Subject: Handheld laser welder with its chiller in one cabinet

Our customers are small fabrication shops that weld thin steel sheet. They want a handheld fibre laser welder with its water chiller in the same wheeled cabinet. We expect to sell 400 a year at a middle price. Your shop does sheet metal and some machining, and we won't pay for mould tools at this volume.

The laser source is settled. It is a water-cooled 1 kW unit of 25 kg, 88 x 440 x 460 mm behind a 19 inch 2U face of 482.6 x 88.1 mm. It draws 3.2 kW and wants water near 25 °C. Its fibre ends in a QBH plug and must never bend tighter than 70 mm radius. The supply is 230 V single phase, 5 kW at most. Argon comes by 6 mm hose. A separate wire feeder needs a start contact, and a place on the gun for its wire guide.

Over everything but the supply leads, keep within 1,150 mm long, 650 wide and 900 high with the covers shut, and 150 kg filled. One person pushes it about, with up to 300 N on the rear handle. It must weld at full power without pause in dusty rooms of 15 to 35 °C.

The gun should weigh no more than 1.4 kg without its lead and reach 4 m from the cabinet. It must weave the beam at least 4 mm wide and let the focus be set 8 mm either way. Welders lean on the nozzle with 30 N in any direction. A 100 N snag on the lead must not pull on the fibre.

The beam is Class 4. It may fire only with the trigger pulled, the nozzle on the work and no alarm. We need a key, an emergency stop and a connection for the laser room's door switch. Water spilled on top or overfilled must not reach the mains. The water pump must be replaceable on site without a refrigeration engineer.

# The design

**Heat and power set the contents**

The source takes 3.2 kW and sends out 1 kW as light, so 2.2 kW goes into the water. A 370 W pump brings that to about 2.6 kW. A plain radiator can't hold 25 °C water in a 35 °C room, so the chiller needs a compressor. I choose a 1,060 W rotary unit on R-410A, which I estimate at 3.1 kW of cooling.

The electrical sum is tight. Source 3,200, compressor 1,060, pump 370, fan 90 and controls 60 make 4,780 W. The fibre plug must not sweat, so its water gets a 600 W heater, and that would make 5,380 W. The controller therefore holds the heater off above 85 % beam power. At 85 % the sum is 2,720 + 600 + 1,580 = 4,900 W.

**Fitting a 19 inch source into a narrow cabinet**

Lying flat, the source's 482.6 mm face needs a body of about 486 mm, and its 88 mm height adds to the stack of pump and tank. The lead's hanger would then reach about 865 mm of the 900 allowed. Standing on its side, the source takes an 88 mm slot beside the tank, and the body is 860 x 420 mm with its top at 720. The source slides in from the front on a low rail, and a flared guide at floor and deck catches its back.

The tank stands over the pump, so the pump is always flooded. Side by side, tank with foam (220), source (88) and pump (146 at its foot) need 454 mm before any clearance, and the base has 412 inside.

A deck at 570 mm carries the switchgear above tank and pump. Mains gear low in the cabinet would save cable, but leaks from either would reach it. Only the gun's two water hoses cross the hood, without a joint, to the lead's outlet.

**Moving air through a dusty room**

Air enters both sides through 25 mm hexagons and leaves by a 300 mm rear fan. Each panel has 190 cells' worth of opening at 541 mm², so the two give 2.9 times the fan's area before screen frames and mesh. The dust screens hang on magnets and come off for washing.

The condenser stands just ahead of the fan, with 36 tubes of 8 mm in two staggered rows. Its sheet cheeks also close the sides of the space before the fan. The guard's slots are 5.6 mm beside the blades and 7.6 behind them.

**Two water temperatures from one pump**

One branch cools the source. The other passes a 1.8 mm restrictor, which I estimate at 1.4 l/min, then the heater, the fibre plug and an ion filter. The heater lifts it by 600 W / (1.4/60 kg/s x 4,186) = 6 K. Each return has a flow switch, and losing either flow stops the beam. A hot-gas bypass lets the compressor run on between welds.

**Keeping spills off the mains**

The lid over the electrics lies flush, so water will enter the gap round it. A gutter runs under the whole gap and drains through the far side. An 8 mm foam seal in the lid closes on the gutter's inner edge, squeezed by 2. The filler's mouth lies outside the front wall and 13 mm below the tank's rim, so an overfilled tank spills outside. The console's plate covers a window in the hood, so a 2 mm EPDM gasket lies under it, squeezed by 0.3. Screws at the corners alone would leave 380 mm of it unpressed, so ten hold the plate, at most 127 mm apart.

**A gun that weaves with one mirror**

Two scanning mirrors could draw circles, but they need a second motor and a longer head. A line bridges a gap, so one mirror does. Its shaft lies at 35° to the beam, so ±0.85° turns the beam by 2 x sin 35° x 0.85 = 0.98° each way. With the 150 mm lens the line is 2 x 150 x tan 0.98° = 5.1 mm.

For focus, I move the nozzle and leave the lens alone, as a sliding lens would need a moving joint in the clean space. A stainless tube on an M12 x 0.75 thread carries the copper nozzle, and a locknut holds it.

The nose is insulated by a 2 mm phenolic plate and four shoulder bushes. A low-voltage loop through nose, work and clip then tells the controller that the nozzle is touching. Ahead of the lens a window in a drawer takes the spatter. Head, grip and chamber are milled from 6061-T6 to keep the weight down.

**Lead and fibre**

Fibre, two water hoses, gas and signal cable share one slit conduit. An aluminium channel on the grip takes the conduit's pull past the fibre. The spare lead hangs on a saddle of 221 mm radius.

**Stopping the beam**

Key and lid switch feed a two-channel safety relay. The stop button and the room's door switch lie in both its channels. The relay drops the source's contactor and opens the source's own interlock. Trigger, nozzle contact and alarms gate the beam separately.

**Making 400 a year without moulds**

The cabinet is laser-cut and folded, with inside bend radii equal to the sheet's thickness: 2.5 mm DC01 for the base, 1.5 for walls and hood, 1.2 for door and side panels. The panels and the louvred hood side go through the turret punch. Outer steel is powder coated after welding, with screw seats masked for the earth. Most inner brackets are galvanised DX51D and need no paint. The tank is TIG-welded 304. Condenser fins are the one stamped part worth a small die, at 2 x 145 x 400 = 116,000 plates a year.

Compressor, pump, fans, valves, optics, mirror motor, switchgear, castors, hinges and latches are bought, all but the latches' cams.

**Order of assembly**

Castors, compressor, stand and tank go on the base first. The condenser follows, and the circuit is brazed, leak-tested and charged while it is open all round. Then come the end walls, the pump through its hatch, the deck, the source, the electrics, the hood, the door and the side panels. The gun is built apart in clean air. The fibre's plug passes through the empty outlet before the conduit is closed round the lead.

**Check against the brief**

- Size: met. About 1,040 mm from door latch to the lead behind the fan, 570 wide with a brake pedal swung out, 774 high. The open lid stands to about 1,300.
- Mass: met by estimate, 122 to 133 kg filled; to be weighed.
- 5 kW: to be tested. The sums above stay at or under 4,900 W, but they rely on the heater's hold-off, which is firmware.
- Full power at 35 °C: to be tested. In long full-power welds the heater is off and the plug's water falls to tank temperature, so in damp air the tank must be set above the dew point. At 35 °C and about 56 % humidity that point passes 25 °C, so the source's maker must still say how warm its water may be. The test must also cover loaded dust screens and a 15 °C room.
- Fibre radius of 70 mm: not yet assured. Storage on the 221 mm saddle is generous. Where the lead turns down behind the cabinet its axis is drawn at 82 mm, so a fibre lying innermost has at least 82 - 14.5 + 3.5 = 71 mm. The lead between outlet and fan guard is 290 mm long to suit, but nothing holds the turn open. A guide that keeps the radius whichever way the lead is pulled, clear of the handle, isn't in the model yet and must be worked out before release.
- 300 N on the handle: the bar sees 300 x 356 / 4 / 464 mm³ = 58 MPa, which 6063-T6 bears, as it yields at about 170. Its plastic posts and the wall are to be tested.
- Gun mass: met by estimate, 1.23 kg.
- Reach: met, 4.7 m of lead outside the cabinet.
- Weave: met, 5.1 mm.
- Focus: met. There are 12 mm inward, and 8 mm outward leaves 13 mm of thread in the nose.
- 30 N on the nozzle: met at the tube, 39 MPa at the thread's root with the tube 8 mm out; even three times that at the notch stays under the 190 MPa or so of 303 stainless. The worst nose screw takes about 130 N; its plastic bush and the nozzle's thin prongs are to be tested.
- 100 N snag: to be tested; I estimate 70 MPa in the anchor.
- Firing conditions and stops: provided, to be tested.
- Spills: to be tested with water. Gutter, lid seal, console gasket and filler are in place.
- Pump: met. At 156 x 120 mm it passes the 180 x 128 hatch, with the refrigerant circuit closed.
- Feeder and argon: met, with a two-pin socket, a clamp fork on the nose and a 6 mm push-in inlet.
- Price: not costed. Bought parts and shop hours must be added up before release.

The refrigerant lines' vibration is also unproved and must be watched on the first machine.

design.py (build123d, millimetres) builds the pieces and their assembly, and ends with product, the parts list, where each made piece names the folder of its shop programs. Its other words: bodies: what moves as one, the first standing still; joins: how the copies of a body hold; joints: a tree, each at 0 in the pose drawn; stops: copies that meet at the end of a range; loops: pins that close a linkage; followers: pushed along until they touch; springs: their two ends; order: each copy with the way it comes from, and how far; show: about six seconds of the product at work; carries: the load of its use; yearly: how many are made in a year; spec: the ratings, loads, sizes and flows of such a product; turn: leaves its place by turning; drives: what moves each axis; tools: tool points with their payload; harnesses: wires and cables with their ends, holds and runs, cut to length; fills: oil, gas, sand, potting or vacuum in a vessel, not drawn. Part 1 of 7:

FILE: design.py
"""Handheld fibre laser welder, 1 kW, with its chiller built into a wheeled cabinet. The door is at +x, the fan at -x."""
from functools import cache
from math import atan2, copysign, cos, degrees, dist, radians, sin, tan

from build123d import *


# ---- Sheet gauges; every inside bend radius is one thickness
SKIN, WALL, BRACKET, BASE_T = 1.2, 1.5, 2, 2.5
CLEAR = {2.5: 2.9, 3: 3.4, 4: 4.5, 5: 5.5, 6: 6.6}
COUNTERSINK = 6.72
CLINCH = {4: (5.4, 7.9, 2), 5: (6.4, 8.7, 2), 6: (8.7, 11, 4)}  # hole, body, height
CLINCH_SHANK = 0.9
STANDOFF = {3: 4.2, 5: 7.1}
WASHER = {3: (3.2, 7, 0.5), 6: (6.4, 12, 1.6)}  # ISO 7089
DEVICE_HOLE, DEVICE_KEYWAY = 22.5, (3.4, 24.3)  # 22 mm panel devices, IEC 60947-5-1
LATCH_FLATS = 20  # of a quarter-turn latch's M22 body

# ---- Cabinet
HALF_L, HALF_W = 430, 210
BASE_Z, DECK_Z, TOP_Z = 72, 570, 720
FLOOR_Z = BASE_Z + BASE_T
SLOPE_X, NOSE_Z = 220, 630
SLOPE_ANGLE = degrees(atan2(TOP_Z - NOSE_Z, HALF_L - SLOPE_X))
PAN_FLANGE, SILL_H, POST_W = 26, 45, 100
RIB, RIB_L, RIB_X = (44, 15, 14), 330, (-225, 0, 225)  # width, depth and foot
BASE_SCREW_Z, BASE_SCREW_X, BASE_SCREW_Y = 88, (372, 410), (-195, 0, 195)
DECK_SCREW_Z, DECK_SCREW_X = 554, 348
HOOD_FLANGE = 24
HOOD_SCREWS = [(x, side * 196) for side in (-1, 1) for x in (-250, 0, 250)]
LOUVRE_L, LOUVRE_W, LOUVRE_H = 60, 11, 6
LOUVRE_AT, LOUVRE_PITCH, LOUVRE_COUNT = (-142, 633), (82, 31), (6, 3)
RATING_PLATE, RATING_AT = (97, 66, 0.5), (179, 670)

# ---- Castors: rigid behind, swivelling and braked in front
WHEEL_D, WHEEL_W, AXLE_D, CASTOR_X, CASTOR_Y = 50, 26, 8, 385, 177
CASTOR_PLATE, CASTOR_HOLES, CASTOR_TRAIL, CASTOR_TURN = (66, 50, 2.5), (52, 36), 24, -98

# ---- Side panels and dust screens
PANEL_HALF, PANEL_Z, PANEL_CORNER, PANEL_DEPTH = 398, (75, 580), 52, 10
HEX_AF, HEX_PITCH, HEX_COLUMNS, HEX_ROWS, HEX_Z = 25, (31.5, 36.3), 19, 10, 325
PIN_X, PIN_Z, PIN_NECK, PIN_HEAD, PIN_PLAY, PANEL_LIFT = 365, (170, 480), 6, 12, 1.6, 10
LUG_X, LUG_Z, LUG_W, LUG_REACH, LOCK_Y, LOCK_SLEEVE = 395, 300, 24, 19, 199, (6, 10)  # a screw from the rear wall locks and earths each panel
SCREEN, SCREEN_RIM, MESH_T, BACKING_T = (644, 412, 3), 20, 0.5, 1.5
MAGNET_PITCH = (SCREEN[0] - SCREEN_RIM, SCREEN[1] - SCREEN_RIM)

# ---- Door, lid and their latches
DOOR_GAP, DOOR_FACE_X, DOOR_TOP_Z, DOOR_BROW_Z, DOOR_FLAT, DOOR_LIP = 3, 505, 592, 560, 12, 14
HINGE_X, HINGE_Z, HINGE, HINGE_HOLES = HALF_L + DOOR_GAP / 2, (155, 466), (20, 65, 12), (24, 40)
BUMPERS = [(y, DOOR_TOP_Z - 8) for y in (60, 180)]
LID_X, LID_HALF, LID_GAP = (-403, 200), 194, 2
LID_T, LID_DEPTH, LEDGE_W, RAIL_FLANGE = WALL, 20, 20, 12
# A gutter lies under the whole gap round the lid, and the lid's seal closes on its upstand. The side rails empty into the two deeper ones across.
LID_SEAL, LID_SEAL_SQUEEZE, WEEP_HOLE = (8, 8), 2, (8, 4)
UPSTAND_DROP = LID_T + LID_SEAL[1] - LID_SEAL_SQUEEZE
REAR_GUTTER, FRONT_GUTTER = (-414, -391, 23), (205, 176, 26.5)  # x of web and upstand, depth
PIVOT_INSET = 11
PIVOT_X, PIVOT_Z = LID_X[1] - PIVOT_INSET, TOP_Z - PIVOT_INSET
LID_SWING, STAY_Y, STAY_ENDS, STAY_EYE_W, STAY_SPACER, STAY_PLAY = 95, -166, [(-170, 665), (75, 705)], 16.5, 10, 1
PIVOT_HOLE = 6.3  # for shoulder screws of 6
STAY_L, CLEVIS_W = dist(*STAY_ENDS), STAY_EYE_W + STAY_SPACER + STAY_PLAY
LID_LATCH = (-371, -35)
LID_SWITCH_AT, LID_SWITCH, LID_SWITCH_BUSH, LID_SWITCH_TABS = (-300, -166), (49, 17.5, 24), (12, 13), 16
LID_PLUNGER, LID_PLUNGER_RISE = (8, 26), 4
DOOR_LATCH = (155, 380)
CAM_DEPTH, CAM_T, CAM_REACH, CAM_RAMP, CAM_PLAY = 25, 2.5, 25, (10, 12), 0.5  # the ramp's length and angle
KEEPER_SCREWS = [(DOOR_LATCH[0] + 16, DOOR_LATCH[1] + z) for z in (-15, 15)]

# ---- Console, on the slope: across the machine, up the slope
CONSOLE, CONSOLE_WINDOW = (400, 200), (356, 160)
CONSOLE_SCREWS = [(u, v) for v in (-90, 90) for u in (-190, -63, 63, 190)] + [(-190, 0), (190, 0)]  # close enough to press the gasket
DISPLAY, DISPLAY_CUTOUT, DISPLAY_AT = (203, 149, 6), (192, 138), (-60, 0)
STOP_AT, KEY_AT, START_AT = [(150, v) for v in (58, 0, -58)]
STOP_BEZEL, BUTTON_BEZEL = (34, 7), (30, 6)
DISPLAY_DEPTH, DEVICE_DEPTH = 32, 42

# ---- Handles
BOW, BOW_Y, BOW_Z, BOW_HOLES = (150, 26, 42), 105, 616, 128
BAR_Y, BAR_Z, BAR_OUT, BAR_D = 178, 542, 43, 20
BAR_WALL, BAR_SOCKET = 2, 4
DOUBLER, DOUBLER_EDGE = (56, 54), 11

# ---- Back of the machine, seen from behind: to the right, up
FAN_AT, FAN_D, FAN_RING_R, FAN_RING_L, FAN_BLADES = (25, 335), 300, 158, 32, 5
GUARD_R, GUARD_DEPTH, GUARD_BOLT_R, FAN_MOTOR_BOLT_R = 167, 66, 180, 29
GUARD_WIRE, GUARD_CORNER, GUARD_SIDE_PITCH, GUARD_FACE_PITCH = 2.4, 7, 8, 10  # slots under 6 beside the blades and under 8 behind them, ISO 13857
BACK_LIP = 15
BACK_SCREWS = [(side * 198, z) for side in (-1, 1) for z in (615, 672)]
VENT_FANS, VENT_FAN, VENT_HOLES = [(-30, 637), (56, 637)], (80, 25), 71.5
BREAKER_AT, BREAKER_HOLES, BREAKER_DEPTH, BREAKER_RAIL_HOLES = (-128, 637), (82, 34), 55, 47
BREAKER_WINDOW, KNOCK_OUT_W, KNOCK_OUT_BRIDGES = (37, 46), 72, (20, 2)  # the knock-outs widen the window for four poles
BREAKER_FOOT = (43, 33)  # its screw, beside the breaker and behind the sheet
OUTLET_AT, OUTLET_HOLES, OUTLET_BORE, OUTLET_L, OUTLET_BEND, OUTLET_DIP = (145, 637), 42, 29, 18, 82, 54
OUTLET_SPIGOT = 12
FAN_CABLE_AT, FAN_CABLE_HOLE, FAN_CABLE_OUT = (-170, 345), 12, (-43, 10, 55)
CORD_D = 10.1
MAINS_AT, FEEDER_AT, GAS_AT, CLIP_AT = (-186, 125), (-152, 125), (-186, 165), (-152, 165)

# ---- Cable hanger and gun holster, on the far side
HANGER_X, HANGER_W, HANGER_Z, HANGER_CORNER, HANGER_OUT = -146, 262, (600, 774), 38, 112
SLOT_COUNT, SLOT_W, SLOT_L, SLOT_TOP_Z, SLOT_R, SLOT_STEP = 9, 7, 42, 747, 350, 4.6
SADDLE_R, SADDLE_TOP_Z, SADDLE_ANGLE = 221, 704, 28
HANGER_SCREWS = [(HANGER_X + x, z) for x in (-90, 90) for z in (615, 655)]
GUN_AT, GUN_LIFT = (330, 280, 560), 360
HOLSTER_SPACER, HOLSTER_SCREWS = 32, [(GUN_AT[0] + x, z) for z in (602, 642) for x in (-52, 16)]  # the side panel comes off behind the holster
HOLSTER_DROP, HOLSTER_HOLE, HOLSTER_SPAN, HOLSTER_OUT, HOLSTER_TOE, HOLSTER_RIB = 100, 20, (-66, 30), 30, -18, 15
HOLSTER_LEG, HOLSTER_TOP = HALF_W + HOLSTER_SPACER + BRACKET - GUN_AT[1], 130

# ---- Laser source: a 19 inch 2U unit (IEC 60297) on its side
LASER, LASER_Y, LASER_Z = (460, 88, 440), 115, 321
RACK_FACE, RACK_HOLES = (88.1, 482.6, 3), (76.2, 465.1)
LASER_RAIL_X, LASER_RAIL_W = (-20, 340), 60
LASER_RAIL_SCREWS = [(x, LASER_Y + y) for x in (60, 310) for y in (-43, 43)]
GUIDE_AT, GUIDE_H, GUIDE_PLAY, GUIDE_WEB, GUIDE_HOLES = (HALF_L - LASER[0], LASER_Y), 45, 0.3, -1, [(-17, y) for y in (-22, 22)]

# ---- Condenser: 36 tubes in two staggered rows, joined in a zigzag from top to bottom
TUBE_D, TUBE_WALL, TUBE_PITCH, TUBES = 8, 0.45, 25, 36
LINE_D, LINE_WALL, LINE_BEND, SOCKET = 7, 0.5, 15, 6
CONDENSER_X, CONDENSER_Z, CHEEK_X, CHEEK_Y = -338, 96, (-422, -300), (-180, 130)
FIN_T, FIN_PITCH, FINS, FIN_W, FIN_H = 0.2, 2.1, 145, 44, 225
PLENUM_LAYERS = 3
TUBE_END_Y, CHEEK_FLANGE = CHEEK_Y[1] + 10, 24
HAIRPIN_LEG, RETURN_LEG = TUBE_END_Y - CHEEK_Y[0] + 3, SOCKET + 8
CHEEK_HOLES = [(x, 14) for x in (-335, -311)]
CHEEK_SCREWS = [(x, y + across) for y in CHEEK_Y for x, across in CHEEK_HOLES]
ROW_OFFSET = TUBE_PITCH * cos(radians(30)) / 2
TUBE_AT = [(CONDENSER_X - ROW_OFFSET * (-1) ** k, CONDENSER_Z + TUBE_PITCH * (k + 0.5) / 2) for k in range(TUBES)]

# ---- Compressor, tank and pump
COMPRESSOR_AT, COMPRESSOR, COMPRESSOR_FOOT_R, MOUNT_H = (-190, -85), (118, 275), 88, 20
ACCUMULATOR_X, STUB_Z = 98, 395
TANK_X, TANK_Y, TANK_W, TANK_Z, TANK_FLANGE, FOAM = (80, 400), -65, 200, (245, 480), 18, 10
TANK_L, TANK_H, STAND_Z = TANK_X[1] - TANK_X[0], TANK_Z[1] - TANK_Z[0], TANK_Z[0] - FOAM
TANK_FOOT, RIM_T, GASKET_T, GASKET_SQUEEZE = 22, 2, 2, 0.3
TANK_LID_Z = TANK_Z[1] + GASKET_T - GASKET_SQUEEZE
TANK_SCREWS = [(x, TANK_Y + y) for x in (TANK_X[0] - 13, TANK_X[1] + 13) for y in (-85, 85)]
TANK_LID_SCREWS = [(x, TANK_Y + y) for y in (-110, 110) for x in (100, 240, 380)] + [(TANK_X[0] - 11.5, TANK_Y), (TANK_X[1] + 11.5, TANK_Y)]
STAND_W, STAND_FOOT, STAND_SCREWS = 208, 20, [(x, TANK_Y + y) for x in (90, 320) for y in (-116, 116)]
FILLER_AT, GAUGE_AT, GAUGE_PITCH, DRAIN_AT = (-65, 422), (-10, 395), 76, (-115, 263)
RETURN_AT, OPTICS_RETURN_AT, PROBE_AT = (-25, 400), (-65, 440), (-130, 290)
THERMOSTAT_AT, THERMOSTAT_CUTOUT, THERMOSTAT_DEPTH = (-125, 515), (71, 29), 62
NECK_L, NECK_THREAD, NECK_THREAD_L, NECK_PILOT, BOSS_L, BOSS_PILOT = 46, (41.91, 2.309), 14, 39, 14, 21  # G1-1/4, ISO 228
FILLER_MOUTH = (0, 45, 26)  # from the neck's end: it faces up, 40 over the water and 13 under the tank's rim
COIL_D, COIL_WALL, COIL_R, COIL_PITCH, COIL_TURNS, COIL_X, COIL_Z, COIL_TOP_Z = 9.5, 0.6, 70, 20, 9.5, 130, 335, 500
CAPILLARY_D, CAPILLARY_R, CAPILLARY_PITCH, CAPILLARY_TURNS, CAPILLARY_Z = 3, 16, 4, 4, 530
COIL_INLET = (COIL_X + COIL_PITCH * COIL_TURNS, TANK_Y + COIL_R)
DRIER_AT, DRIER_Z = (45, COIL_INLET[1] + CAPILLARY_PITCH * CAPILLARY_TURNS), (270, 360)
PUMP_X, PUMP_AXIS_H, PUMP_INLET, PUMP_OUTLET, PUMP_SOCKET = 180, 63, -52, (0, -52, 99), (75, -68, 50)
TANK_OUTLET_X, BARB_D, HOSE_BEND, HOSE_TOP_Z, HOSE_END_X = 100, 20, 26, 232, 147
PUMP_HOLES = [(175, y) for y in (-63, 63)]
HATCH_AT, HATCH, HATCH_COVER, HATCH_HOLES = (TANK_Y, 164), (180, 128), (212, 138), (198, 110)  # the pump comes out here, behind the door
HEATER_AT, ION_FILTER_AT, CANISTER_HOLES = (-225, 75), (0, -155), 84
PIPE_BRACKET_X, PIPE_BRACKET_H, CLIP_REACH, CLIP_T = -70, 32, 12, 1
G18, G38, G12 = (9.73, 0.907), (16.66, 1.337), (20.96, 1.814)  # pipe threads, ISO 228

# ---- Electrics, on a plate in the hood
PLATE_X, PLATE_HALF, PLATE_TAIL_X, PLATE_TAIL_Y, PLATE_LIFT = (-135, 195), 183, -290, (-10, 130), 10
PLATE_SCREWS = [(-280, 45), (-120, -170), (-80, 143), (183, -170), (183, 143)]
PLATE_Z = DECK_Z - WALL + PLATE_LIFT + BRACKET
RAIL_AT, RAIL_L, RAIL_HOLES, RAIL_H = (-62, 88), 440, (-212, 0, 212), 7.5  # top-hat rail 35 x 7.5, IEC 60715
TERMINAL_COUNT, TERMINAL_PITCH, ENTRY_H = 29, 5.2, 15
# The earth terminals clamp the rail, which is their bar. A plug-in bridge lies in the near or the far channel, with a tooth in each of its terminals.
EARTH_TERMINALS = (1, 7, 16, 19, 22, 26)
BRIDGES = {"N": (-1, (2, 12, 15, 18, 23, 24, 25)), "CALL": (1, (3, 9, 10)), "AUX": (1, (13, 17)), "FUSED_6A": (1, (27, 28, 29))}
# Along the rail: middle; width, length, height of shoulder and top, terminals a side
RAIL_UNITS = {"Terminal strip": (-193.4, (TERMINAL_COUNT * TERMINAL_PITCH, 50, 30, 40, TERMINAL_COUNT)), "Fuse holder": (-89, (54, 78, 38, 58, 3)),
              "Compressor contactor": (-42, (36, 81, 45, 64, 4)), "Chiller contactor": (-13.5, (18, 81, 45, 64, 1)), "Main contactor": (19.5, (45, 77, 60, 84, 3)),
              "Control supply": (68, (40, 90, 80, 100, 4)), "Safety relay": (118, (45, 84, 55, 75, 6))}
DUCT, DUCT_WALL, FINGER_PITCH = (25, 40), 1.5, 12.5
DUCTS = {"Load duct": ((-125, 6), 325), "Feed duct": ((-15, 170), 200)}  # middle and length
BOARD_AT, BOARD, BOARD_CORNER, BOARD_LIFT = (70, -90), (200, 120, 1.6), 3, 10
BOARD_HOLES = [(x, y) for x in (-95, 0, 95) for y in (-55, 0, 55) if x or y]
CORE_COLOURS = ("white", "brown", "green", "yellow", "grey", "pink", "blue", "red", "black")  # DIN 47100
# The pins of the gun's socket. The motor's pair lies at one end; the position pair lies at the other, in a screen of its own. The outer braid is PE.
GUN_PINS = ["MOTOR+", "MOTOR-", "PE", "NOZZLE", "TRIGGER", "LENS", "AGC", "GND", "SCREEN", "POS_A", "POS_B"]
GUN_NETS = dict(zip([net for net in GUN_PINS if net not in ("PE", "SCREEN")], CORE_COLOURS))
# The safety relay's terminals and their nets. Its two channels alternate, so that a short between neighbours is one that it finds.
SAFETY_TERMINALS = {"inputs": {"S11": "TEST_A", "S21": "TEST_B", "S12": "SAFE_A", "S22": "SAFE_B", "S33": "READY", "S34": "REARM"},
                    "outputs": {"A1": "KEY_ON", "A2": "GND", "13": "+24V", "23": "LOCK_A", "24": "LOCK_B", "14": "RUN"}}
# The board's JST headers, no two alike: series, place, and the nets of the pins
BOARD_PLUGS = {
    "J1": ("VH", (16, 50), ["GND", "24V_IN"]),
    "J2": ("PH", (-30, -52), ["FEED_A", "FEED_B", "CLIP", "CLIP", "STOP_A", "STOP_B", "SAFE_A", "SAFE_B"]),
    "J3": ("VH", (-45, 52), ["RUN", "GND", "STARTED", "REARM"]),
    "J4": ("EH", (91, 27), ["TEST_A", "TEST_B", "STOP_A", "STOP_B", "+24V", "STOP_OK", "LID_OK", "KEY_ON", "READY", "STARTED", "GND", "RUN"]),
    "J5": ("XH", (91, -22), ["+24V", "GND", "TXD", "RXD", "PE"]),
    "J6": ("XH", (-91, -26), ["+24V", "VALVE"]),
    "J7": ("PH", (-91, -41), ["RUN", "GND", "RUN", "GND", "+24V", "LID_OK"]),
    "J8": ("XH side entry", (-91, 22), GUN_PINS),
    "J9": ("XH", (-62, -51), ["PE", "RUN", "ENABLE", "MOD", "GND", "POWER", "GND", "SOURCE_ALARM", "LOCK_A", "LOCK_B"]),
    "J10": ("PH", (78, -51), ["CHILLER_OK", "GND", "SHED_A", "SHED_B"]),
    "J11": ("XH", (-91, -12), ["+24V", "GAS_OK", "GND"]),
    "J12": ("XH", (71, 52), [net for row in SAFETY_TERMINALS.values() for net in row.values()]),
    "J13": ("EH", (-80, 52), ["STOP_OK", "COOLING"]),
}
COIL_TERMINALS = {name: {pin: (9 * k - 4.5 * (len(pins) - 1), -22.5, level) for k, pin in enumerate(pins)}
                  for name, level, *pins in (("Main contactor", 72, "A1", "A2", "21", "22"), ("Chiller contactor", 53, "A1", "A2"))}
FILTER_AT, FILTER, FILTER_HOLES, FILTER_TERMINALS = (-322, 75), (50, 60, 40), 76, (12, 32)
VALVE_AT, VALVE_BODY, VALVE_HOLES, VALVE_PORT = (-90, -110), (26, 32, 24), 44, (-30, 8, 13)
GAS_SWITCH_SEAT, GAS_SWITCH_REACH, GAS_SWITCH_LEAD = (VALVE_BODY[0] / 2, *VALVE_PORT[1:]), 7, (0, 9, 20)
FIBRE_HOLE_AT, FIBRE_HOLE, WIRE_HOLE_AT, WIRE_HOLE, CORD_HOLE_AT, CORD_HOLE = (-215, -68), 100, (-170, -154), 50, (-375, 171), 16
CAPACITOR_AT, CAPACITOR = (-318, -38), (45, 95)
ALARM_HOLE_AT = (225, -145)
EARTH_STUDS, HOOD_BONDS, LID_BOND = [(-300, 171), (-365, 6), (260, 130)], [(260, 640), (130, 650)], (130, 110)
WALL_BOND, DOOR_BOND, STUD_L, STUD_FLANGE = (-185, 410), (-175, 210), 16, 1
SEAT_NUT, RING_TONGUE, LOCK_WASHER = 4.7, 0.8, 0.6  # the stack on each earth stud
TIE_MOUNT = (19, 19, 4.5)

# ---- Mains cables to the units under the deck: first terminal of the strip, size, diameter, amps, and the nets of the cores
FIELD_CABLES = {
    "Fan": (1, "3x0.75", 5.7, 0.4, ["PE", "N", "CALL"]),
    "Compressor": (4, "4x1.5", 8, 5, ["COOL_L", "COOL_N", "START", "PE"]),
    "Pressure switch": (8, "2x0.75", 5.3, 0.05, ["COIL", "CALL"]),
    "Thermostat": (10, "4x0.75", 6.3, 3.1, ["CALL", "HEAT", "N", "AUX"]),
    "Heater": (14, "3x0.75", 5.7, 2.6, ["HEAT", "N", "PE"]),
    "Pump": (17, "3x0.75", 5.7, 1.8, ["AUX", "N", "PE"]),
    "Source": (20, "3x2.5", 8.5, 14, ["SOURCE_L", "SOURCE_N", "PE"]),
}
LADDER_AT, LADDER_W, LADDER_FLANGE, RUNG_W, RUNGS_Z = (-210, 166), 130, 22, 18, range(130, 531, 80)
LADDER_SCREWS = [(LADDER_AT[0] + x, LADDER_AT[1] + 13) for x in (-25, 25)]
CABLE_SEAL_AT, CABLE_SEAL, CABLE_SLOT = (LADDER_AT[0], 158), (134, 30, 3), (116, 14)

# ---- Gun: origin on the mirror, x along the barrel, z away from the grip
GRIP_LEAN = 20
SHAFT_ANGLE = (90 - GRIP_LEAN) / 2
WOBBLE = 0.85  # each way: a line of 5 mm at f 150, as the beam turns 2 sin(SHAFT_ANGLE) for each degree
HEAD_W, HEAD_H, HEAD_FRONT, MOTOR_FACE, BEAM_BORE = 36, 42, 36, 54, 13
GALVO_D, GALVO_SPAN, GALVO_SCREW, GALVO_BAY = 16, (24, 50), 30, (21, 11.5)
MIRROR, MIRROR_TAB, MIRROR_BED, MIRROR_BORE, GLUE_GAP = (30, 14, 2), (3, 6), 12, 17, 0.02
# The motor's holder rocks 0.8 degrees each way in a short land. Three screws set its square back, and so the beam, across the wobble line and along it.
HOLDER_D, HOLDER_LAND, HOLDER_BACK, HOLDER_LUG, HOLDER_FIT, HOLDER_PLAY = 19, (28, 31.5), 11, 7, 0.05, 0.7
AIM_AT, AIM_PITCH, AIM_SEAT, AIM_SINK = GALVO_SPAN[1] - HOLDER_LUG / 2, 14, 17, 6
HUB_D, HUB_BEVEL = 8, 12.5  # hub and motor stay 7.2 from the axis of the beam, outside its bore
COVER_SCREWS = [(-8, 13.5), (8, -13.5)]
GRIP_SPAN, GRIP_BACK, GRIP_FRONT, GRIP_W, GRIP_CORNER, SPIGOT = (52, 132), -16, 30, 32, 6, (24, 10)
GRIP_GAS, GRIP_WIRES = (21, -10.5), (20, 7.5)
PLUG_BAY, PLUG_BAY_AT, PLUG_BAY_CORNER, MOTOR_WAY, SENSE_WAY = (12, 20, 30), (GRIP_WIRES[0], 5), 5.2, (43, 10.5), (GRIP_WIRES[0], 11.5)
SENSE_GROOVE, SENSE_Y = (6, 2.5), 14  # for the wires to the nose and the lens sensor
LENS_SENSOR, LENS_SENSOR_AT = (2, 4), (58, 14.52, 1.9)  # in that groove, beside the window
# The fibre ends at the collimator's back focus, 56.5 under its seat; the beam meets 147 past the focus lens's seat, in the nozzle's fork.
LENS_D, RING_D, RING_BORE, RING_PINS, RING_T, COLLIMATOR_SEAT, FOCUS_SEAT = 20, 22, 14, 17.5, 3, 73.5, 44
LENS_POCKET, RING_CLEAR, RECEIVER_THREAD = 2, 3.6, 9  # over a lens's seat: its close bore, and the end of the thread
CHAMBER_W, CHAMBER_H, CHAMBER_FRONT, CHAMBER_CORNER = 32, 36, 80, 3
CHAMBER_GAS, GAS_GROOVE, CHAMBER_SCREWS = (GRIP_GAS[1], -14), (4, 2), [(10.5, -14), (-10.5, 14), (10.5, 14)]
DRAWER_SPAN, DRAWER_H, DRAWER_DEPTH, DRAWER_CORNER, DRAWER_FLANGE, WINDOW_SEAT, THUMB_X = (56, 64), 22, 27.5, 3.2, 1.5, 59.5, 69
DRAWER_FRONT = (21, DRAWER_H + 1)
# Size, middle and depth: the drawer's front lies flush, and a fingernail gets under its rear edge
DRAWER_RECESSES = {"seat of the drawer's front": ([side + 0.4 for side in DRAWER_FRONT], (DRAWER_SPAN[1], 0), DRAWER_FLANGE),
                   "nail notch": ((14, 12), (DRAWER_SPAN[0] - 3, 0), 3)}
INSULATOR_T, NOSE_FACE, NOSE_BOSS_D, BOSS_END = 2, 92, 15, 101
LOCKNUT_D, LOCKNUT_T, LOCKNUT_NECK, FLUTE_D, FLUTE_DEPTH = 16.5, 9, 3, 1.5, 0.25
NOSE_SCREWS, FORK_SCREWS = [(-12.3, -8), (-12.3, 8)], [(-3.6, -12), (3.6, -12)]
NOSE_CHAMFER, NOSE_BLEND, CONTACT_SCREW_X = 2, 2, 86
NOSE_BUSH, FORK_BUSH = (2.6, 3.4, 6, 5.4, 1), (3.1, 4, 10, 7, 0.8)  # bore, shank and its length, flange and its thickness
NOSE_HOLE, NOSE_SINK, FORK_HOLE = NOSE_BUSH[1] + 0.1, (NOSE_BUSH[3] + 0.1, 3.5), FORK_BUSH[1] + 0.1
FORK_HEAD, FORK_SEAT, FORK_FACE = (17, 8, 3), 3, NOSE_FACE + 1
FORK_T, FORK_END, FORK_SCREW_Z, FORK_W, FORK_ARMS = 7, -52, -45, 19, (3, 5)
FORK_POCKET = (FORK_HEAD[0] + 0.2, 2 * FORK_HEAD[1] + 0.2), (0, FORK_SCREWS[0][1] - FORK_HEAD[1] / 2)
FORK_EYE = 10
TUBE_SPAN, TUBE_SHOULDER, NOZZLE_L, FOCUS_THREAD = (80, 165), 122, 28, (12, 0.75)
BARREL_D, TUBE_BORE, NOZZLE_THREAD = 13, 9.2, (10, 0.75)  # the bores leave the beam 0.55 or more at full wobble
FOCUS_RANGE = TUBE_SHOULDER - BOSS_END - LOCKNUT_T
TRIGGER_PIVOT, TRIGGER_PIN, TRIGGER_FLOOR, TRIGGER_W, TRIGGER_SWING = (27, 71), (3, 24), 24, 9, 6
SPRING_AT, SPRING_SPAN, SWITCH_AT, SWITCH_FLOOR = 98, (16, 30), 81, 17
SPRING_D, SPRING_WIRE, SPRING_FREE = 4, 0.4, 18
RECEIVER_END, PLUG_END, PLUG_PORTS, PLUG_LUGS = 160, 215, 196, (4, 21, 3)
COLLAR_THREAD, COLLAR_D, COLLAR_BORE, COLLAR_SPAN, COLLAR_NOTCH = 24, 28, 17.5, (-9, 6), (PLUG_LUGS[1] + 1, PLUG_LUGS[0] + 1, 1.5)
RECEIVER_BORE, RECEIVER_BODY, CROWN_H, KEY_W, LOCK_RING_T = 15.5, 12, 2.5, PLUG_LUGS[0] + 0.1, 5
CONTACT_AT, CONTACT_SEAT, CONTACT_PITCH, CONTACT_HOLE = (12, 0, 6), (7, 3), 4, 2.5  # of the fibre's interlock
LEAD_TIE, ANCHOR_T, ANCHOR_SPAN, ANCHOR_HALF, ANCHOR_SCREWS = 295, 2.5, (79, 304), GRIP_W / 2 + 0.05, [(-7, -86), (-7, -116)]
ANCHOR_LEGS = [(-1, -142), (-7, -182)]  # their edges fall back behind the water elbows
NOZZLE_BORE, NOZZLE_FLAT, NOZZLE_FORK = 7, 0.4, [(-3.6, NOZZLE_L), (-1.3, 10, 1.4), (1.3, 10, 1.4), (3.6, NOZZLE_L)]


# ---- Faces of the machine. A sheet piece has its outer face on z = 0 and its metal and flanges toward -z.
NEAR = Plane((0, -HALF_W, 0), (1, 0, 0), (0, -1, 0))
FAR = Plane((0, HALF_W, 0), (-1, 0, 0), (0, 1, 0))
FRONT = Plane((HALF_L, 0, 0), (0, 1, 0), (1, 0, 0))
REAR = Plane((-HALF_L, 0, 0), (0, -1, 0), (-1, 0, 0))
UNDER = Plane((0, 0, BASE_Z), (1, 0, 0), (0, 0, -1))
FLOOR, DECK, TOP = (Plane.XY.offset(z) for z in (FLOOR_Z, DECK_Z, TOP_Z))
SLOPE = Plane(((SLOPE_X + HALF_L) / 2, 0, (TOP_Z + NOSE_Z) / 2), (0, 1, 0), (sin(radians(SLOPE_ANGLE)), 0, cos(radians(SLOPE_ANGLE))))
DESK = SLOPE.offset(GASKET_T - GASKET_SQUEEZE + WALL)  # the console lies on its gasket
GEAR_PLATE = Plane.XY.offset(PLATE_Z)
TANK_FRONT = Plane((TANK_X[1] + WALL, 0, 0), (0, 1, 0), (1, 0, 0))
TANK_REAR = Plane((TANK_X[0] - WALL, 0, 0), (0, -1, 0), (-1, 0, 0))
GUN = Plane(GUN_AT, (0, 0, -1), (1, 0, 0)).location
# In the gun: z runs up the grip, and up the galvanometer's shaft, to the mirror.
GRIP = Plane((0, 0, 0), (cos(radians(GRIP_LEAN)), 0, -sin(radians(GRIP_LEAN))), (sin(radians(GRIP_LEAN)), 0, cos(radians(GRIP_LEAN))))
SHAFT = Plane((0, 0, 0), (sin(radians(SHAFT_ANGLE)), 0, -cos(radians(SHAFT_ANGLE))), (cos(radians(SHAFT_ANGLE)), 0, sin(radians(SHAFT_ANGLE))))
BARREL = Plane.YZ
AIM = Plane(SHAFT.from_local_coords((0, 0, -AIM_AT)), (0, 1, 0), -SHAFT.x_dir)  # out through the back of the head
CONTACT = Plane(CONTACT_AT, (0, 0, 1), (1, 0, 0))  # on a flat of the fibre receiver
GRIP_SCREWS = [Plane((0, side * GRIP_W / 2, -GRIP_SPAN[0] - SPIGOT[1] / 2), z_dir=(0, side, 0)) for side in (-1, 1)]
ANCHOR_SEATS = [Plane((x, side * (ANCHOR_HALF + ANCHOR_T), z), z_dir=(0, side, 0)) for side in (-1, 1) for x, z in ANCHOR_SCREWS]
CUT = Mode.SUBTRACT


# ---- Patterns
def corners(pitch, at=(0, 0)):
    return [(at[0] + i * pitch[0] / 2, at[1] + j * pitch[1] / 2) for i, j in ((-1, -1), (1, -1), (1, 1), (-1, 1))]


def pair(pitch, at=(0, 0)):
    return [(at[0] - pitch / 2, at[1]), (at[0] + pitch / 2, at[1])]


def circle_of(r, count, first=0, at=(0, 0)):
    return [(at[0] + r * cos(a), at[1] + r * sin(a)) for a in (radians(first + 360 * k / count) for k in range(count))]


def from_behind(points):
    return [(-u, v) for u, v in points]


def from_below(points):
    return [(x, -y) for x, y in points]


def across(x=None, y=None, z=None):
    """A plane square to one axis. Its points are (y, z), (x, z) or (x, y); it faces +x, -y or +z."""
    return Plane.YZ.offset(x) if x is not None else Plane.XZ.offset(-y) if y is not None else Plane.XY.offset(z)


def terminal_x(name, k):
    """The place along the rail of a unit's terminal k, counted from the rear."""
    middle, (wide, *_, count) = RAIL_UNITS[name]
    return middle + wide * ((k - 0.5) / count - 0.5)


CABLE_X = {name: terminal_x("Terminal strip", first + (len(nets) - 1) / 2) for name, (first, *_, nets) in FIELD_CABLES.items()}
CASTORS = [(x, y) for x in (-CASTOR_X, CASTOR_X) for y in (-CASTOR_Y, CASTOR_Y)]
CASTOR_BOLTS = [p for at in CASTORS for p in corners(CASTOR_HOLES, at)]
COMPRESSOR_FEET = circle_of(COMPRESSOR_FOOT_R, 3, 60, COMPRESSOR_AT)
PUMP_SCREWS = [(PUMP_X + x, TANK_Y + y) for x, y in PUMP_HOLES]
PIPE_SETBACK = TANK_SCREWS[1][0] - DRIER_AT[0]  # from a pipe bracket's screw to the liquid line
PIPE_SCREW = (PIPE_BRACKET_X, DRIER_AT[1] - PIPE_SETBACK)
CANISTER_SCREWS = pair(CANISTER_HOLES, HEATER_AT) + pair(CANISTER_HOLES, ION_FILTER_AT)
RAIL_SCREWS = [(RAIL_AT[0] + x, RAIL_AT[1]) for x in RAIL_HOLES]
GEAR_SCREWS = [p for at, length in DUCTS.values() for p in pair(length - 80, at)] + circle_of(VALVE_HOLES / 2, 2, 90, VALVE_AT)
FILTER_SCREWS = circle_of(FILTER_HOLES / 2, 2, 90, FILTER_AT)
BREAKER_FOOT_SCREW = (WALL - HALF_L + BREAKER_FOOT[1], -BREAKER_AT[0] - BREAKER_FOOT[0])
BOARD_SCREWS = [(BOARD_AT[0] + x, BOARD_AT[1] + y) for x, y in BOARD_HOLES]
GUIDE_SCREWS = [(GUIDE_AT[0] + x, GUIDE_AT[1] + y) for x, y in GUIDE_HOLES]
FLOOR_SCREWS = PUMP_SCREWS + STAND_SCREWS + LASER_RAIL_SCREWS + GUIDE_SCREWS + CANISTER_SCREWS + LADDER_SCREWS + [PIPE_SCREW]
WALL_SCREWS = ([(face, pair(2 * x, (0, BASE_SCREW_Z))) for face in (NEAR, FAR) for x in BASE_SCREW_X]
               + [(face, [(y, BASE_SCREW_Z) for y in BASE_SCREW_Y]) for face in (REAR, FRONT)])
RACK_SCREWS = corners(RACK_HOLES, (LASER_Y, LASER_Z))
HATCH_SCREWS = corners(HATCH_HOLES, HATCH_AT)
LOCK_SCREWS = [(y, LUG_Z) for y in (LOCK_Y, -LOCK_Y)]
GUARD_SCREWS = circle_of(GUARD_BOLT_R, 4, 45, FAN_AT)
POST_SCREWS = pair(2 * BAR_Y, (0, BAR_Z))
BOW_SCREWS = pair(BOW_HOLES, (-BOW_Y, BOW_Z)) + pair(BOW_HOLES, (BOW_Y, BOW_Z))
VENT_SCREWS = [p for at in VENT_FANS for p in corners((VENT_HOLES, VENT_HOLES), at)]
HINGE_SCREW_Z = [z + side * HINGE_HOLES[1] / 2 for z in HINGE_Z for side in (-1, 1)]
POST_HINGE_X, DOOR_HINGE_X = HINGE_X - HINGE_HOLES[0] / 2, HINGE_X + HINGE_HOLES[0] / 2


# ---- Features, each used inside a BuildPart
def pad(size, span, at=((0, 0),), r=0, on=Plane.XY, mode=Mode.ADD):
    """Rectangles with corner radius r, between two heights over a plane."""
    with BuildSketch(on.offset(span[0])) as sketch:
        with Locations(*at):
            RectangleRounded(size[0], size[1], r) if r else Rectangle(size[0], size[1])
    extrude(sketch.sketch, span[1] - span[0], dir=on.z_dir, mode=mode)


def boss(d, span, at=((0, 0),), on=Plane.XY, mode=Mode.ADD):
    with BuildSketch(on.offset(span[0])) as sketch:
        with Locations(*at):
            Circle(d / 2)
    extrude(sketch.sketch, span[1] - span[0], dir=on.z_dir, mode=mode)


def hexagon(flats, span, at=((0, 0),), on=Plane.XY, mode=Mode.ADD):
    with BuildSketch(on.offset(span[0])) as sketch:
        with Locations(*at):
            RegularPolygon(flats / 2, 6, major_radius=False)
    extrude(sketch.sketch, span[1] - span[0], dir=on.z_dir, mode=mode)


def bore(d, span, at=((0, 0),), on=Plane.XY):
    boss(d, span, at, on, CUT)


def blind(d, mouth, bottom, at=(0, 0), on=Plane.XY):
    """A drilled hole that ends in the drill's point of 140 degrees."""
    tip = bottom + copysign(d / 2 / tan(radians(70)), bottom - mouth)
    turned([(0, mouth), (d, mouth), (d, bottom), (0, tip)], Plane(on.location * Pos(*at)), CUT)


def countersunk(on):
    """For an M3 screw, ISO 10642."""
    turned([(0, 0), (COUNTERSINK, 0), (CLEAR[3], (CLEAR[3] - COUNTERSINK) / 2), (CLEAR[3], -6), (0, -6)], on, CUT)


def flutes(d, span, count):
    """A straight knurl round the z axis."""
    bore(FLUTE_D, span, circle_of((d + FLUTE_D) / 2 - FLUTE_DEPTH, count, 180 / count))


def pierce(d, at, on=Plane.XY):
    """Round holes through the sheet that lies at a plane."""
    bore(d, (-3, 3), at, on)


def window(size, at, r=1, on=Plane.XY):
    pad(size, (-3, 3), at, r, on, CUT)


def latch_hole(at):
    """Its two flats keep the latch's body from turning."""
    with BuildSketch() as sketch:
        with Locations(at):
            Circle(DEVICE_HOLE / 2)
            Rectangle(LATCH_FLATS + 0.4, 2 * DEVICE_HOLE, mode=Mode.INTERSECT)
    extrude(sketch.sketch, 3, both=True, mode=CUT)


def rounded(points, radii):
    """Lines through the points, with an arc at each corner."""
    points = [Vector(p) for p in points]
    edges, here = [], points[0]
    for before, corner, after, r in zip(points, points[1:], points[2:], radii):
        come, go = (corner - before).normalized(), (after - corner).normalized()
        half = radians(come.get_angle(go)) / 2
        start, end = corner - come * r * tan(half), corner + go * r * tan(half)
        if (start - here).length > 1e-6:
            edges.append(Edge.make_line(here, start))
        if r:
            edges.append(Edge.make_three_point_arc(start, corner + (go - come).normalized() * r * (1 / cos(half) - 1), end))
        here = end
    return edges + [Edge.make_line(here, points[-1])]


def prism(outline, span, on=Plane.XY, mode=Mode.ADD):
    """An outline of (u, v) or (u, v, corner radius), between two heights over a plane. Its first corner is sharp."""
    points = [p[:2] for p in outline]
    face = Face(Wire(rounded(points + points[:1], [p[2] if len(p) > 2 else 0 for p in outline[1:]])))
    extrude(on.offset(span[0]) * face, span[1] - span[0], dir=on.z_dir, mode=mode)


def turned(profile, on=Plane.XY, mode=Mode.ADD):
    """A profile of (diameter, height) or (diameter, height, corner radius), revolved about a plane's normal."""
    points = [(p[0] / 2, 0, p[1]) for p in profile]
    face = Face(Wire(rounded(points + points[:1], [p[2] if len(p) > 2 else 0 for p in profile[1:]])))
    revolve(on * face, Axis(on.origin, on.z_dir), mode=mode)


def beside(before, corner, after, gap):
    """The corner of a line that runs a gap to the right of this one."""
    normals = [Vector(way.Y, -way.X).normalized() for way in (Vector(corner) - Vector(before), Vector(after) - Vector(corner)) if way.length]
    return Vector(corner) + (normals[0] + normals[-1]) * gap / (1 + normals[0].dot(normals[-1]))


def folded(path, t, span, on=Plane.XY):
    """Sheet of thickness t folded along a path, the metal to its right."""
    back = [beside(*three, t) for three in zip(path[:1] + path, path, path[1:] + path[-1:])]
    outer = [(Vector(b) - Vector(a)).cross(Vector(c) - Vector(b)).Z < 0 for a, b, c in zip(path, path[1:], path[2:])]
    edges = rounded(path, [2 * t if o else t for o in outer]) + rounded(back, [t if o else 2 * t for o in outer])
    face = Face(Wire(edges + [Edge.make_line(path[0], back[0]), Edge.make_line(path[-1], back[-1])]))
    extrude(on.offset(span[0]) * face, span[1] - span[0], dir=on.z_dir)


def flange(a, b, t, height):
    """A square flange toward -z on the edge a to b of the flat, which lies to the left of that edge."""
    way = Vector(b) - Vector(a)
    folded([(0, 0), (2 * t, 0), (2 * t, -height)], t, (0, way.length), Plane(Vector(b), (way.Y, -way.X, 0), -way))


def tray(outline, t, heights, openings=(), relief=0):
    """A sheet with a flange on each edge of its anticlockwise outline. The flanges end short of the corners by the relief."""
    flat = [beside(*three, -2 * t) for three in zip(outline[-1:] + outline, outline, outline[1:] + outline[:1])]
    for a, b, height in zip(flat, flat[1:] + flat[:1], heights):
        short = (b - a).normalized() * relief
        flange(a + short, b - short, t, height)
    extrude(Face(Wire.make_polygon(flat), [Wire.make_polygon(opening) for opening in openings]), t, dir=(0, 0, -1))


def hat(width, height, foot, t, span, on=Plane.YZ):
    """A top-hat section that stands on its feet."""
    half = width / 2
    folded([(-half - foot, t), (-half, t), (-half, height), (half, height), (half, t), (half + foot, t)], t, span, on)


def tube(edges, d, wall=0):
    """Tube or wire along a path."""
    with BuildSketch(Plane(edges[0] @ 0, z_dir=edges[0] % 0)) as section:
        Circle(d / 2)
        if wall:
            Circle(d / 2 - wall, mode=CUT)
    sweep(section.sketch, Wire(edges))


def bent(points, r):
    return rounded(points, [r] * (len(points) - 2))


def coiled(start, heading, toward, r, pitch, turns):
    """Right-hand coils, an arc for each half turn."""
    start, heading, toward = Vector(start), Vector(heading), Vector(toward)

    def point(a):
        return start + heading * r * sin(radians(a)) + toward * r * (1 - cos(radians(a))) + heading.cross(toward) * pitch * a / 360

    return [Edge.make_three_point_arc(point(a), point(a + 90), point(a + 180)) for a in range(0, round(turns * 360), 180)]


# ======== Cabinet
PAN = corners((2 * (HALF_L - WALL), 2 * (HALF_W - WALL)))


def make_base():
    """Floor pan, with M6 clinch nuts for the walls and the units. Its sills span from castor to castor."""
    with BuildPart() as piece:
        tray(PAN, BASE_T, [SILL_H, PAN_FLANGE] * 2)
        pierce(CLEAR[6], from_below(CASTOR_BOLTS + CHEEK_SCREWS))
        pierce(CLINCH[6][0], from_below(COMPRESSOR_FEET + FLOOR_SCREWS))
        for side in (-1, 1):
            pierce(CLINCH[6][0], [(end * x, BASE_Z - BASE_SCREW_Z) for end in (-1, 1) for x in BASE_SCREW_X], across(y=side * (HALF_W - WALL)))
            pierce(CLINCH[6][0], [(y, BASE_Z - BASE_SCREW_Z) for y in BASE_SCREW_Y], across(x=side * (HALF_L - WALL)))
        pierce(CLINCH[6][0], [(-y, BASE_Z - z) for y, z in RACK_SCREWS[:2]], across(x=HALF_L - WALL))
    return piece.part


def make_base_rib():
    """Welded across under the floor, it takes the load of the units out to the sills."""
    with BuildPart() as piece:
        hat(*RIB, BRACKET, (-RIB_L / 2, RIB_L / 2), Plane.XZ)
    return piece.part


def end_wall():
    """A wall whose two returns are the corner posts, with keyholes for the side panels."""
    folded([(-HALF_W, -POST_W), (-HALF_W, 0), (HALF_W, 0), (HALF_W, -POST_W)], WALL, (-DECK_Z, -BASE_Z), Plane.XZ)
    for side in (-1, 1):
        post = across(x=side * HALF_W)
        pierce(CLEAR[6], [(BASE_SCREW_Z, x - HALF_L) for x in BASE_SCREW_X] + [(DECK_SCREW_Z, DECK_SCREW_X - HALF_L)], post)
        pierce(PIN_HEAD + PIN_PLAY, [(z + PANEL_LIFT, PIN_X - HALF_L) for z in PIN_Z], post)
        pierce(PIN_NECK + PIN_PLAY, [(z + PIN_PLAY / 2, PIN_X - HALF_L) for z in PIN_Z], post)
        window((PANEL_LIFT, PIN_NECK + PIN_PLAY), [(z + (PIN_PLAY + PANEL_LIFT) / 2, PIN_X - HALF_L) for z in PIN_Z], 0, post)
    pierce(CLEAR[6], [(y, BASE_SCREW_Z) for y in BASE_SCREW_Y])

def make_rear_wall():
    with BuildPart() as piece:
        end_wall()
        pierce(2 * (FAN_RING_R - SKIN), [FAN_AT])
        pierce(CLINCH[6][0], GUARD_SCREWS)
        pierce(CLEAR[6], POST_SCREWS)
        pierce(20.4, [MAINS_AT])
        pierce(FAN_CABLE_HOLE, [FAN_CABLE_AT])
        pierce(16.2, [FEEDER_AT, CLIP_AT, GAS_AT])
        pierce(CLEAR[5], LOCK_SCREWS)
        for side in (-1, 1):
            window((LUG_W + PANEL_LIFT + 4, 8), [(LUG_Z + PANEL_LIFT / 2, LUG_X - BRACKET - HALF_L)], 2, across(x=side * HALF_W))  # for a panel's lug
    return piece.part


def make_front_wall():
    with BuildPart() as piece:
        end_wall()
        window((LASER[1] + 2, LASER[2] + 2), [(LASER_Y, LASER_Z)])
        pierce(CLEAR[6], RACK_SCREWS)
        pierce(CLINCH[6][0], KEEPER_SCREWS)
        window(THERMOSTAT_CUTOUT, [THERMOSTAT_AT], 0.3)
        pierce(46, [FILLER_AT])
        pierce(40, [DRAIN_AT])
        window((30, GAUGE_PITCH + 34), [GAUGE_AT], 12)
        window(HATCH, [HATCH_AT], 6)
        pierce(CLINCH[4][0], HATCH_SCREWS)
        pierce(CLEAR[5], [(z, POST_HINGE_X - HALF_L) for z in HINGE_SCREW_Z], across(x=-HALF_W))
    return piece.part


def make_pump_hatch():
    with BuildPart() as piece:
        pad(HATCH_COVER, (-WALL, 0), r=5)
        pierce(CLEAR[4], corners(HATCH_HOLES))
    return piece.part


def make_deck():
    """Shelf between the chiller and the electrics."""
    with BuildPart() as piece:
        tray(PAN, WALL, [PAN_FLANGE, PAN_FLANGE, PAN_FLANGE, 16])
        pierce(CLEAR[6], HOOD_SCREWS + CHEEK_SCREWS + LADDER_SCREWS)
        pierce(STANDOFF[5], PLATE_SCREWS)
        pierce(CLINCH[4][0], [*FILTER_SCREWS, BREAKER_FOOT_SCREW])
        pierce(CLINCH[6][0], GUIDE_SCREWS)
        pierce(FIBRE_HOLE, [FIBRE_HOLE_AT])
        pierce(WIRE_HOLE, [WIRE_HOLE_AT])
        pierce(CORD_HOLE, [CORD_HOLE_AT, ALARM_HOLE_AT])
        window(CABLE_SLOT, [CABLE_SEAL_AT], 5)
        pierce(5, EARTH_STUDS)
        pierce(8.4, [CAPACITOR_AT])
        for side in (-1, 1):
            pierce(CLINCH[6][0], pair(2 * DECK_SCREW_X, (0, DECK_SCREW_Z - DECK_Z)), across(y=side * (HALF_W - WALL)))
        pierce(CLINCH[6][0], [(y, z - DECK_Z) for y, z in RACK_SCREWS[2:]], across(x=HALF_L - WALL))
    return piece.part


def make_fan_ring():
    with BuildPart() as piece:
        boss(2 * FAN_RING_R, (0, FAN_RING_L))
        bore(2 * (FAN_RING_R - SKIN), (0, FAN_RING_L))
    return piece.part


def make_side_panel():
    x, (low, high), c = PANEL_HALF, PANEL_Z, PANEL_CORNER
    cells = [((i - (HEX_COLUMNS - 1) / 2) * HEX_PITCH[0], (j - (HEX_ROWS - 1 + i % 2) / 2) * HEX_PITCH[1])
             for i in range(HEX_COLUMNS) for j in range(HEX_ROWS + i % 2)]
    # The field's upper and lower edges halve the cells of every second column.
    openings = [[(u, HEX_Z + v) for u, v in circle_of(HEX_AF / 2 / cos(radians(30)), 6, 0, cell) if abs(v) < HEX_ROWS * HEX_PITCH[1] / 2 + 1] for cell in cells]
    with BuildPart() as piece:
        tray([(c - x, low), (x - c, low), (x, low + c), (x, high - c), (x - c, high), (c - x, high), (-x, high - c), (-x, low + c)], SKIN, [PANEL_DEPTH] * 8, openings, SKIN)
    return piece.part


def make_panel_pin():
    shoulder = SKIN - PANEL_DEPTH
    head = shoulder - WALL - 0.8
    with BuildPart() as piece:
        turned([(0, 0), (14, 0), (14, shoulder), (PIN_NECK, shoulder), (PIN_NECK, head), (PIN_HEAD, head), (PIN_HEAD, head - 1.5), (PIN_HEAD - 2, head - 2.5), (0, head - 2.5)])
    return piece.part


def make_panel_lug():
    """Reaches through the corner post, so that the panel can't be lifted until its screw is out."""
    post = SKIN - PANEL_DEPTH
    with BuildPart() as piece:
        folded([(-22, 0), (0, 0), (0, post - LUG_REACH)], BRACKET, (-LUG_W / 2, LUG_W / 2), Plane.XZ)
        pierce(CLINCH[5][0], [(0, post - HALF_W + LOCK_Y)], Plane.YZ)
    return piece.part


def make_lock_sleeve():
    """Between the end wall and a panel's lug; its bare ends carry the panel's earth."""
    length = HALF_L - WALL - LUG_X
    with BuildPart() as piece:
        boss(LOCK_SLEEVE[1], (0, length))
        bore(LOCK_SLEEVE[0], (0, length))
    return piece.part


def screen_panes(t):
    upright, rail = 11, 4
    pane = (SCREEN[0] / 2 - SCREEN_RIM - upright / 2, SCREEN[1] / 2 - SCREEN_RIM - rail / 2)
    pad(SCREEN, (-t, 0), r=6)
    window(pane, corners((pane[0] + upright, pane[1] + rail)), 3)


def make_screen_frame():
    with BuildPart() as piece:
        screen_panes(SCREEN[2])
        pierce(10.2, corners(MAGNET_PITCH))
    return piece.part


def make_screen_backing():
    """Binds the mesh's edges to the frame, and bears it against the fan's suction."""
    with BuildPart() as piece:
        screen_panes(BACKING_T)
    return piece.part


def make_screen_mesh():
    with BuildPart() as piece:
        pad((SCREEN[0] - 4, SCREEN[1] - 4), (-MESH_T, 0), r=4)
    return piece.part


def make_door():
    depth, edge = DOOR_FACE_X - HALF_L - DOOR_GAP, HALF_W - 2 * SKIN
    top = [(DOOR_BROW_Z, 0), (DOOR_TOP_Z, DOOR_FLAT - depth), (DOOR_TOP_Z, -depth), (DOOR_TOP_Z - DOOR_LIP, -depth)]
    below_brow = (DOOR_BROW_Z + (DOOR_TOP_Z - DOOR_BROW_Z) * 2 * SKIN / (depth - DOOR_FLAT), -2 * SKIN)
    ear = HALF_W - SKIN - 0.2
    with BuildPart() as piece:
        folded([(BASE_Z, -depth), (BASE_Z, 0), *top], SKIN, (-edge, edge), Plane.YZ)
        # Past their bends the flanges widen to close the corners.
        folded([below_brow, *top[1:]], SKIN, (-ear, ear), Plane.YZ)
        folded([(BASE_Z, -depth), (BASE_Z, -2 * SKIN)], SKIN, (-ear, ear), Plane.YZ)
        for side in (-1, 1):
            flange(*[(side * edge, BASE_Z + 2 * SKIN), (side * edge, DOOR_BROW_Z - 2 * SKIN)][::side], SKIN, depth)
            prism([(BASE_Z, -depth), (BASE_Z, -2 * SKIN), below_brow, top[1], (*top[2], 2 * SKIN)], (side * (HALF_W - SKIN), side * HALF_W), Plane.YZ)
        latch_hole(DOOR_LATCH)
        pierce(CLEAR[5], [(z, DOOR_HINGE_X - DOOR_FACE_X) for z in HINGE_SCREW_Z], across(x=-HALF_W))
    return piece.part


def make_door_keeper():
    reach, web = DOOR_FACE_X - HALF_L - CAM_DEPTH + CAM_PLAY + BRACKET, CAM_REACH + CAM_RAMP[0] + 5
    with BuildPart() as piece:
        folded([(CAM_REACH - 3, reach), (web, reach), (web, 0), (8, 0)], BRACKET, (-25, 25), Plane.XZ)
        pierce(CLEAR[6], [(y - DOOR_LATCH[0], z - DOOR_LATCH[1]) for y, z in KEEPER_SCREWS])
    return piece.part


def make_latch_cam():
    """Its nose is bent away as a ramp, which draws the lid down on its seal."""
    (ramp, angle), hub, nose = CAM_RAMP, 9, 4
    tip = (CAM_REACH + ramp * cos(radians(angle)), -ramp * sin(radians(angle)))
    side = [(CAM_REACH + ramp, nose), (CAM_REACH - 4, nose, 6), (8, hub, 6), (-10, hub, 6)]
    with BuildPart() as piece:
        folded([(-10, 0), (CAM_REACH, 0), tip], CAM_T, (-hub, hub), Plane.XZ)
        prism(side + [(x, -y, *r) for x, y, *r in side[::-1]], (-2 * CAM_T, 0), mode=Mode.INTERSECT)
        fillet(piece.faces().sort_by(Axis.X)[-1].edges().filter_by(Plane.XZ), 2)
        window((8.2, 8.2), [(0, 0)], 0)
    return piece.part


def make_handle_bar():
    half = BAR_Y + BAR_SOCKET
    with BuildPart() as piece:
        boss(BAR_D, (-half, half))
        bore(BAR_D - 2 * BAR_WALL, (-half, half))
    return piece.part


def make_handle_doubler():
    """Spreads the pull of a handle's screw over the wall."""
    with BuildPart() as piece:
        pad(DOUBLER, (0, BRACKET), [(0, DOUBLER[1] / 2 - DOUBLER_EDGE)], 4)
        pierce(CLEAR[6], [(0, 0)])
    return piece.part


# ======== Hood
@cache
def louvre():
    half = LOUVRE_L / 2
    with BuildPart() as form:
        prism([(-LOUVRE_W / 2, 0), (LOUVRE_W / 2, 0), (-LOUVRE_W / 2, LOUVRE_H)], (-half, half), Plane.YZ)
        prism([(-half, 0), (half, 0), (half - LOUVRE_H, LOUVRE_H), (LOUVRE_H - half, LOUVRE_H)], (-LOUVRE_W, LOUVRE_W), Plane.XZ, Mode.INTERSECT)
    return form.part


def hood_side():
    back, low, r = 3 * WALL - HALF_L, DECK_Z + 2 * WALL, 2 * WALL
    prism([(back, low), (HALF_L, low), (HALF_L, NOSE_Z, r), (SLOPE_X, TOP_Z, r), (back, TOP_Z)], (-WALL, 0))
    flange((back, low), (HALF_L - 2, low), WALL, HOOD_FLANGE)
    flange((back, TOP_Z - r), (back, low), WALL, HOOD_FLANGE)
    pierce(CLINCH[6][0], [(x, y - HALF_W) for x, y in HOOD_SCREWS if y > 0], across(y=DECK_Z))
    pierce(CLINCH[4][0], [(z, u - HALF_W) for u, z in BACK_SCREWS if u > 0], across(x=WALL - HALF_L))
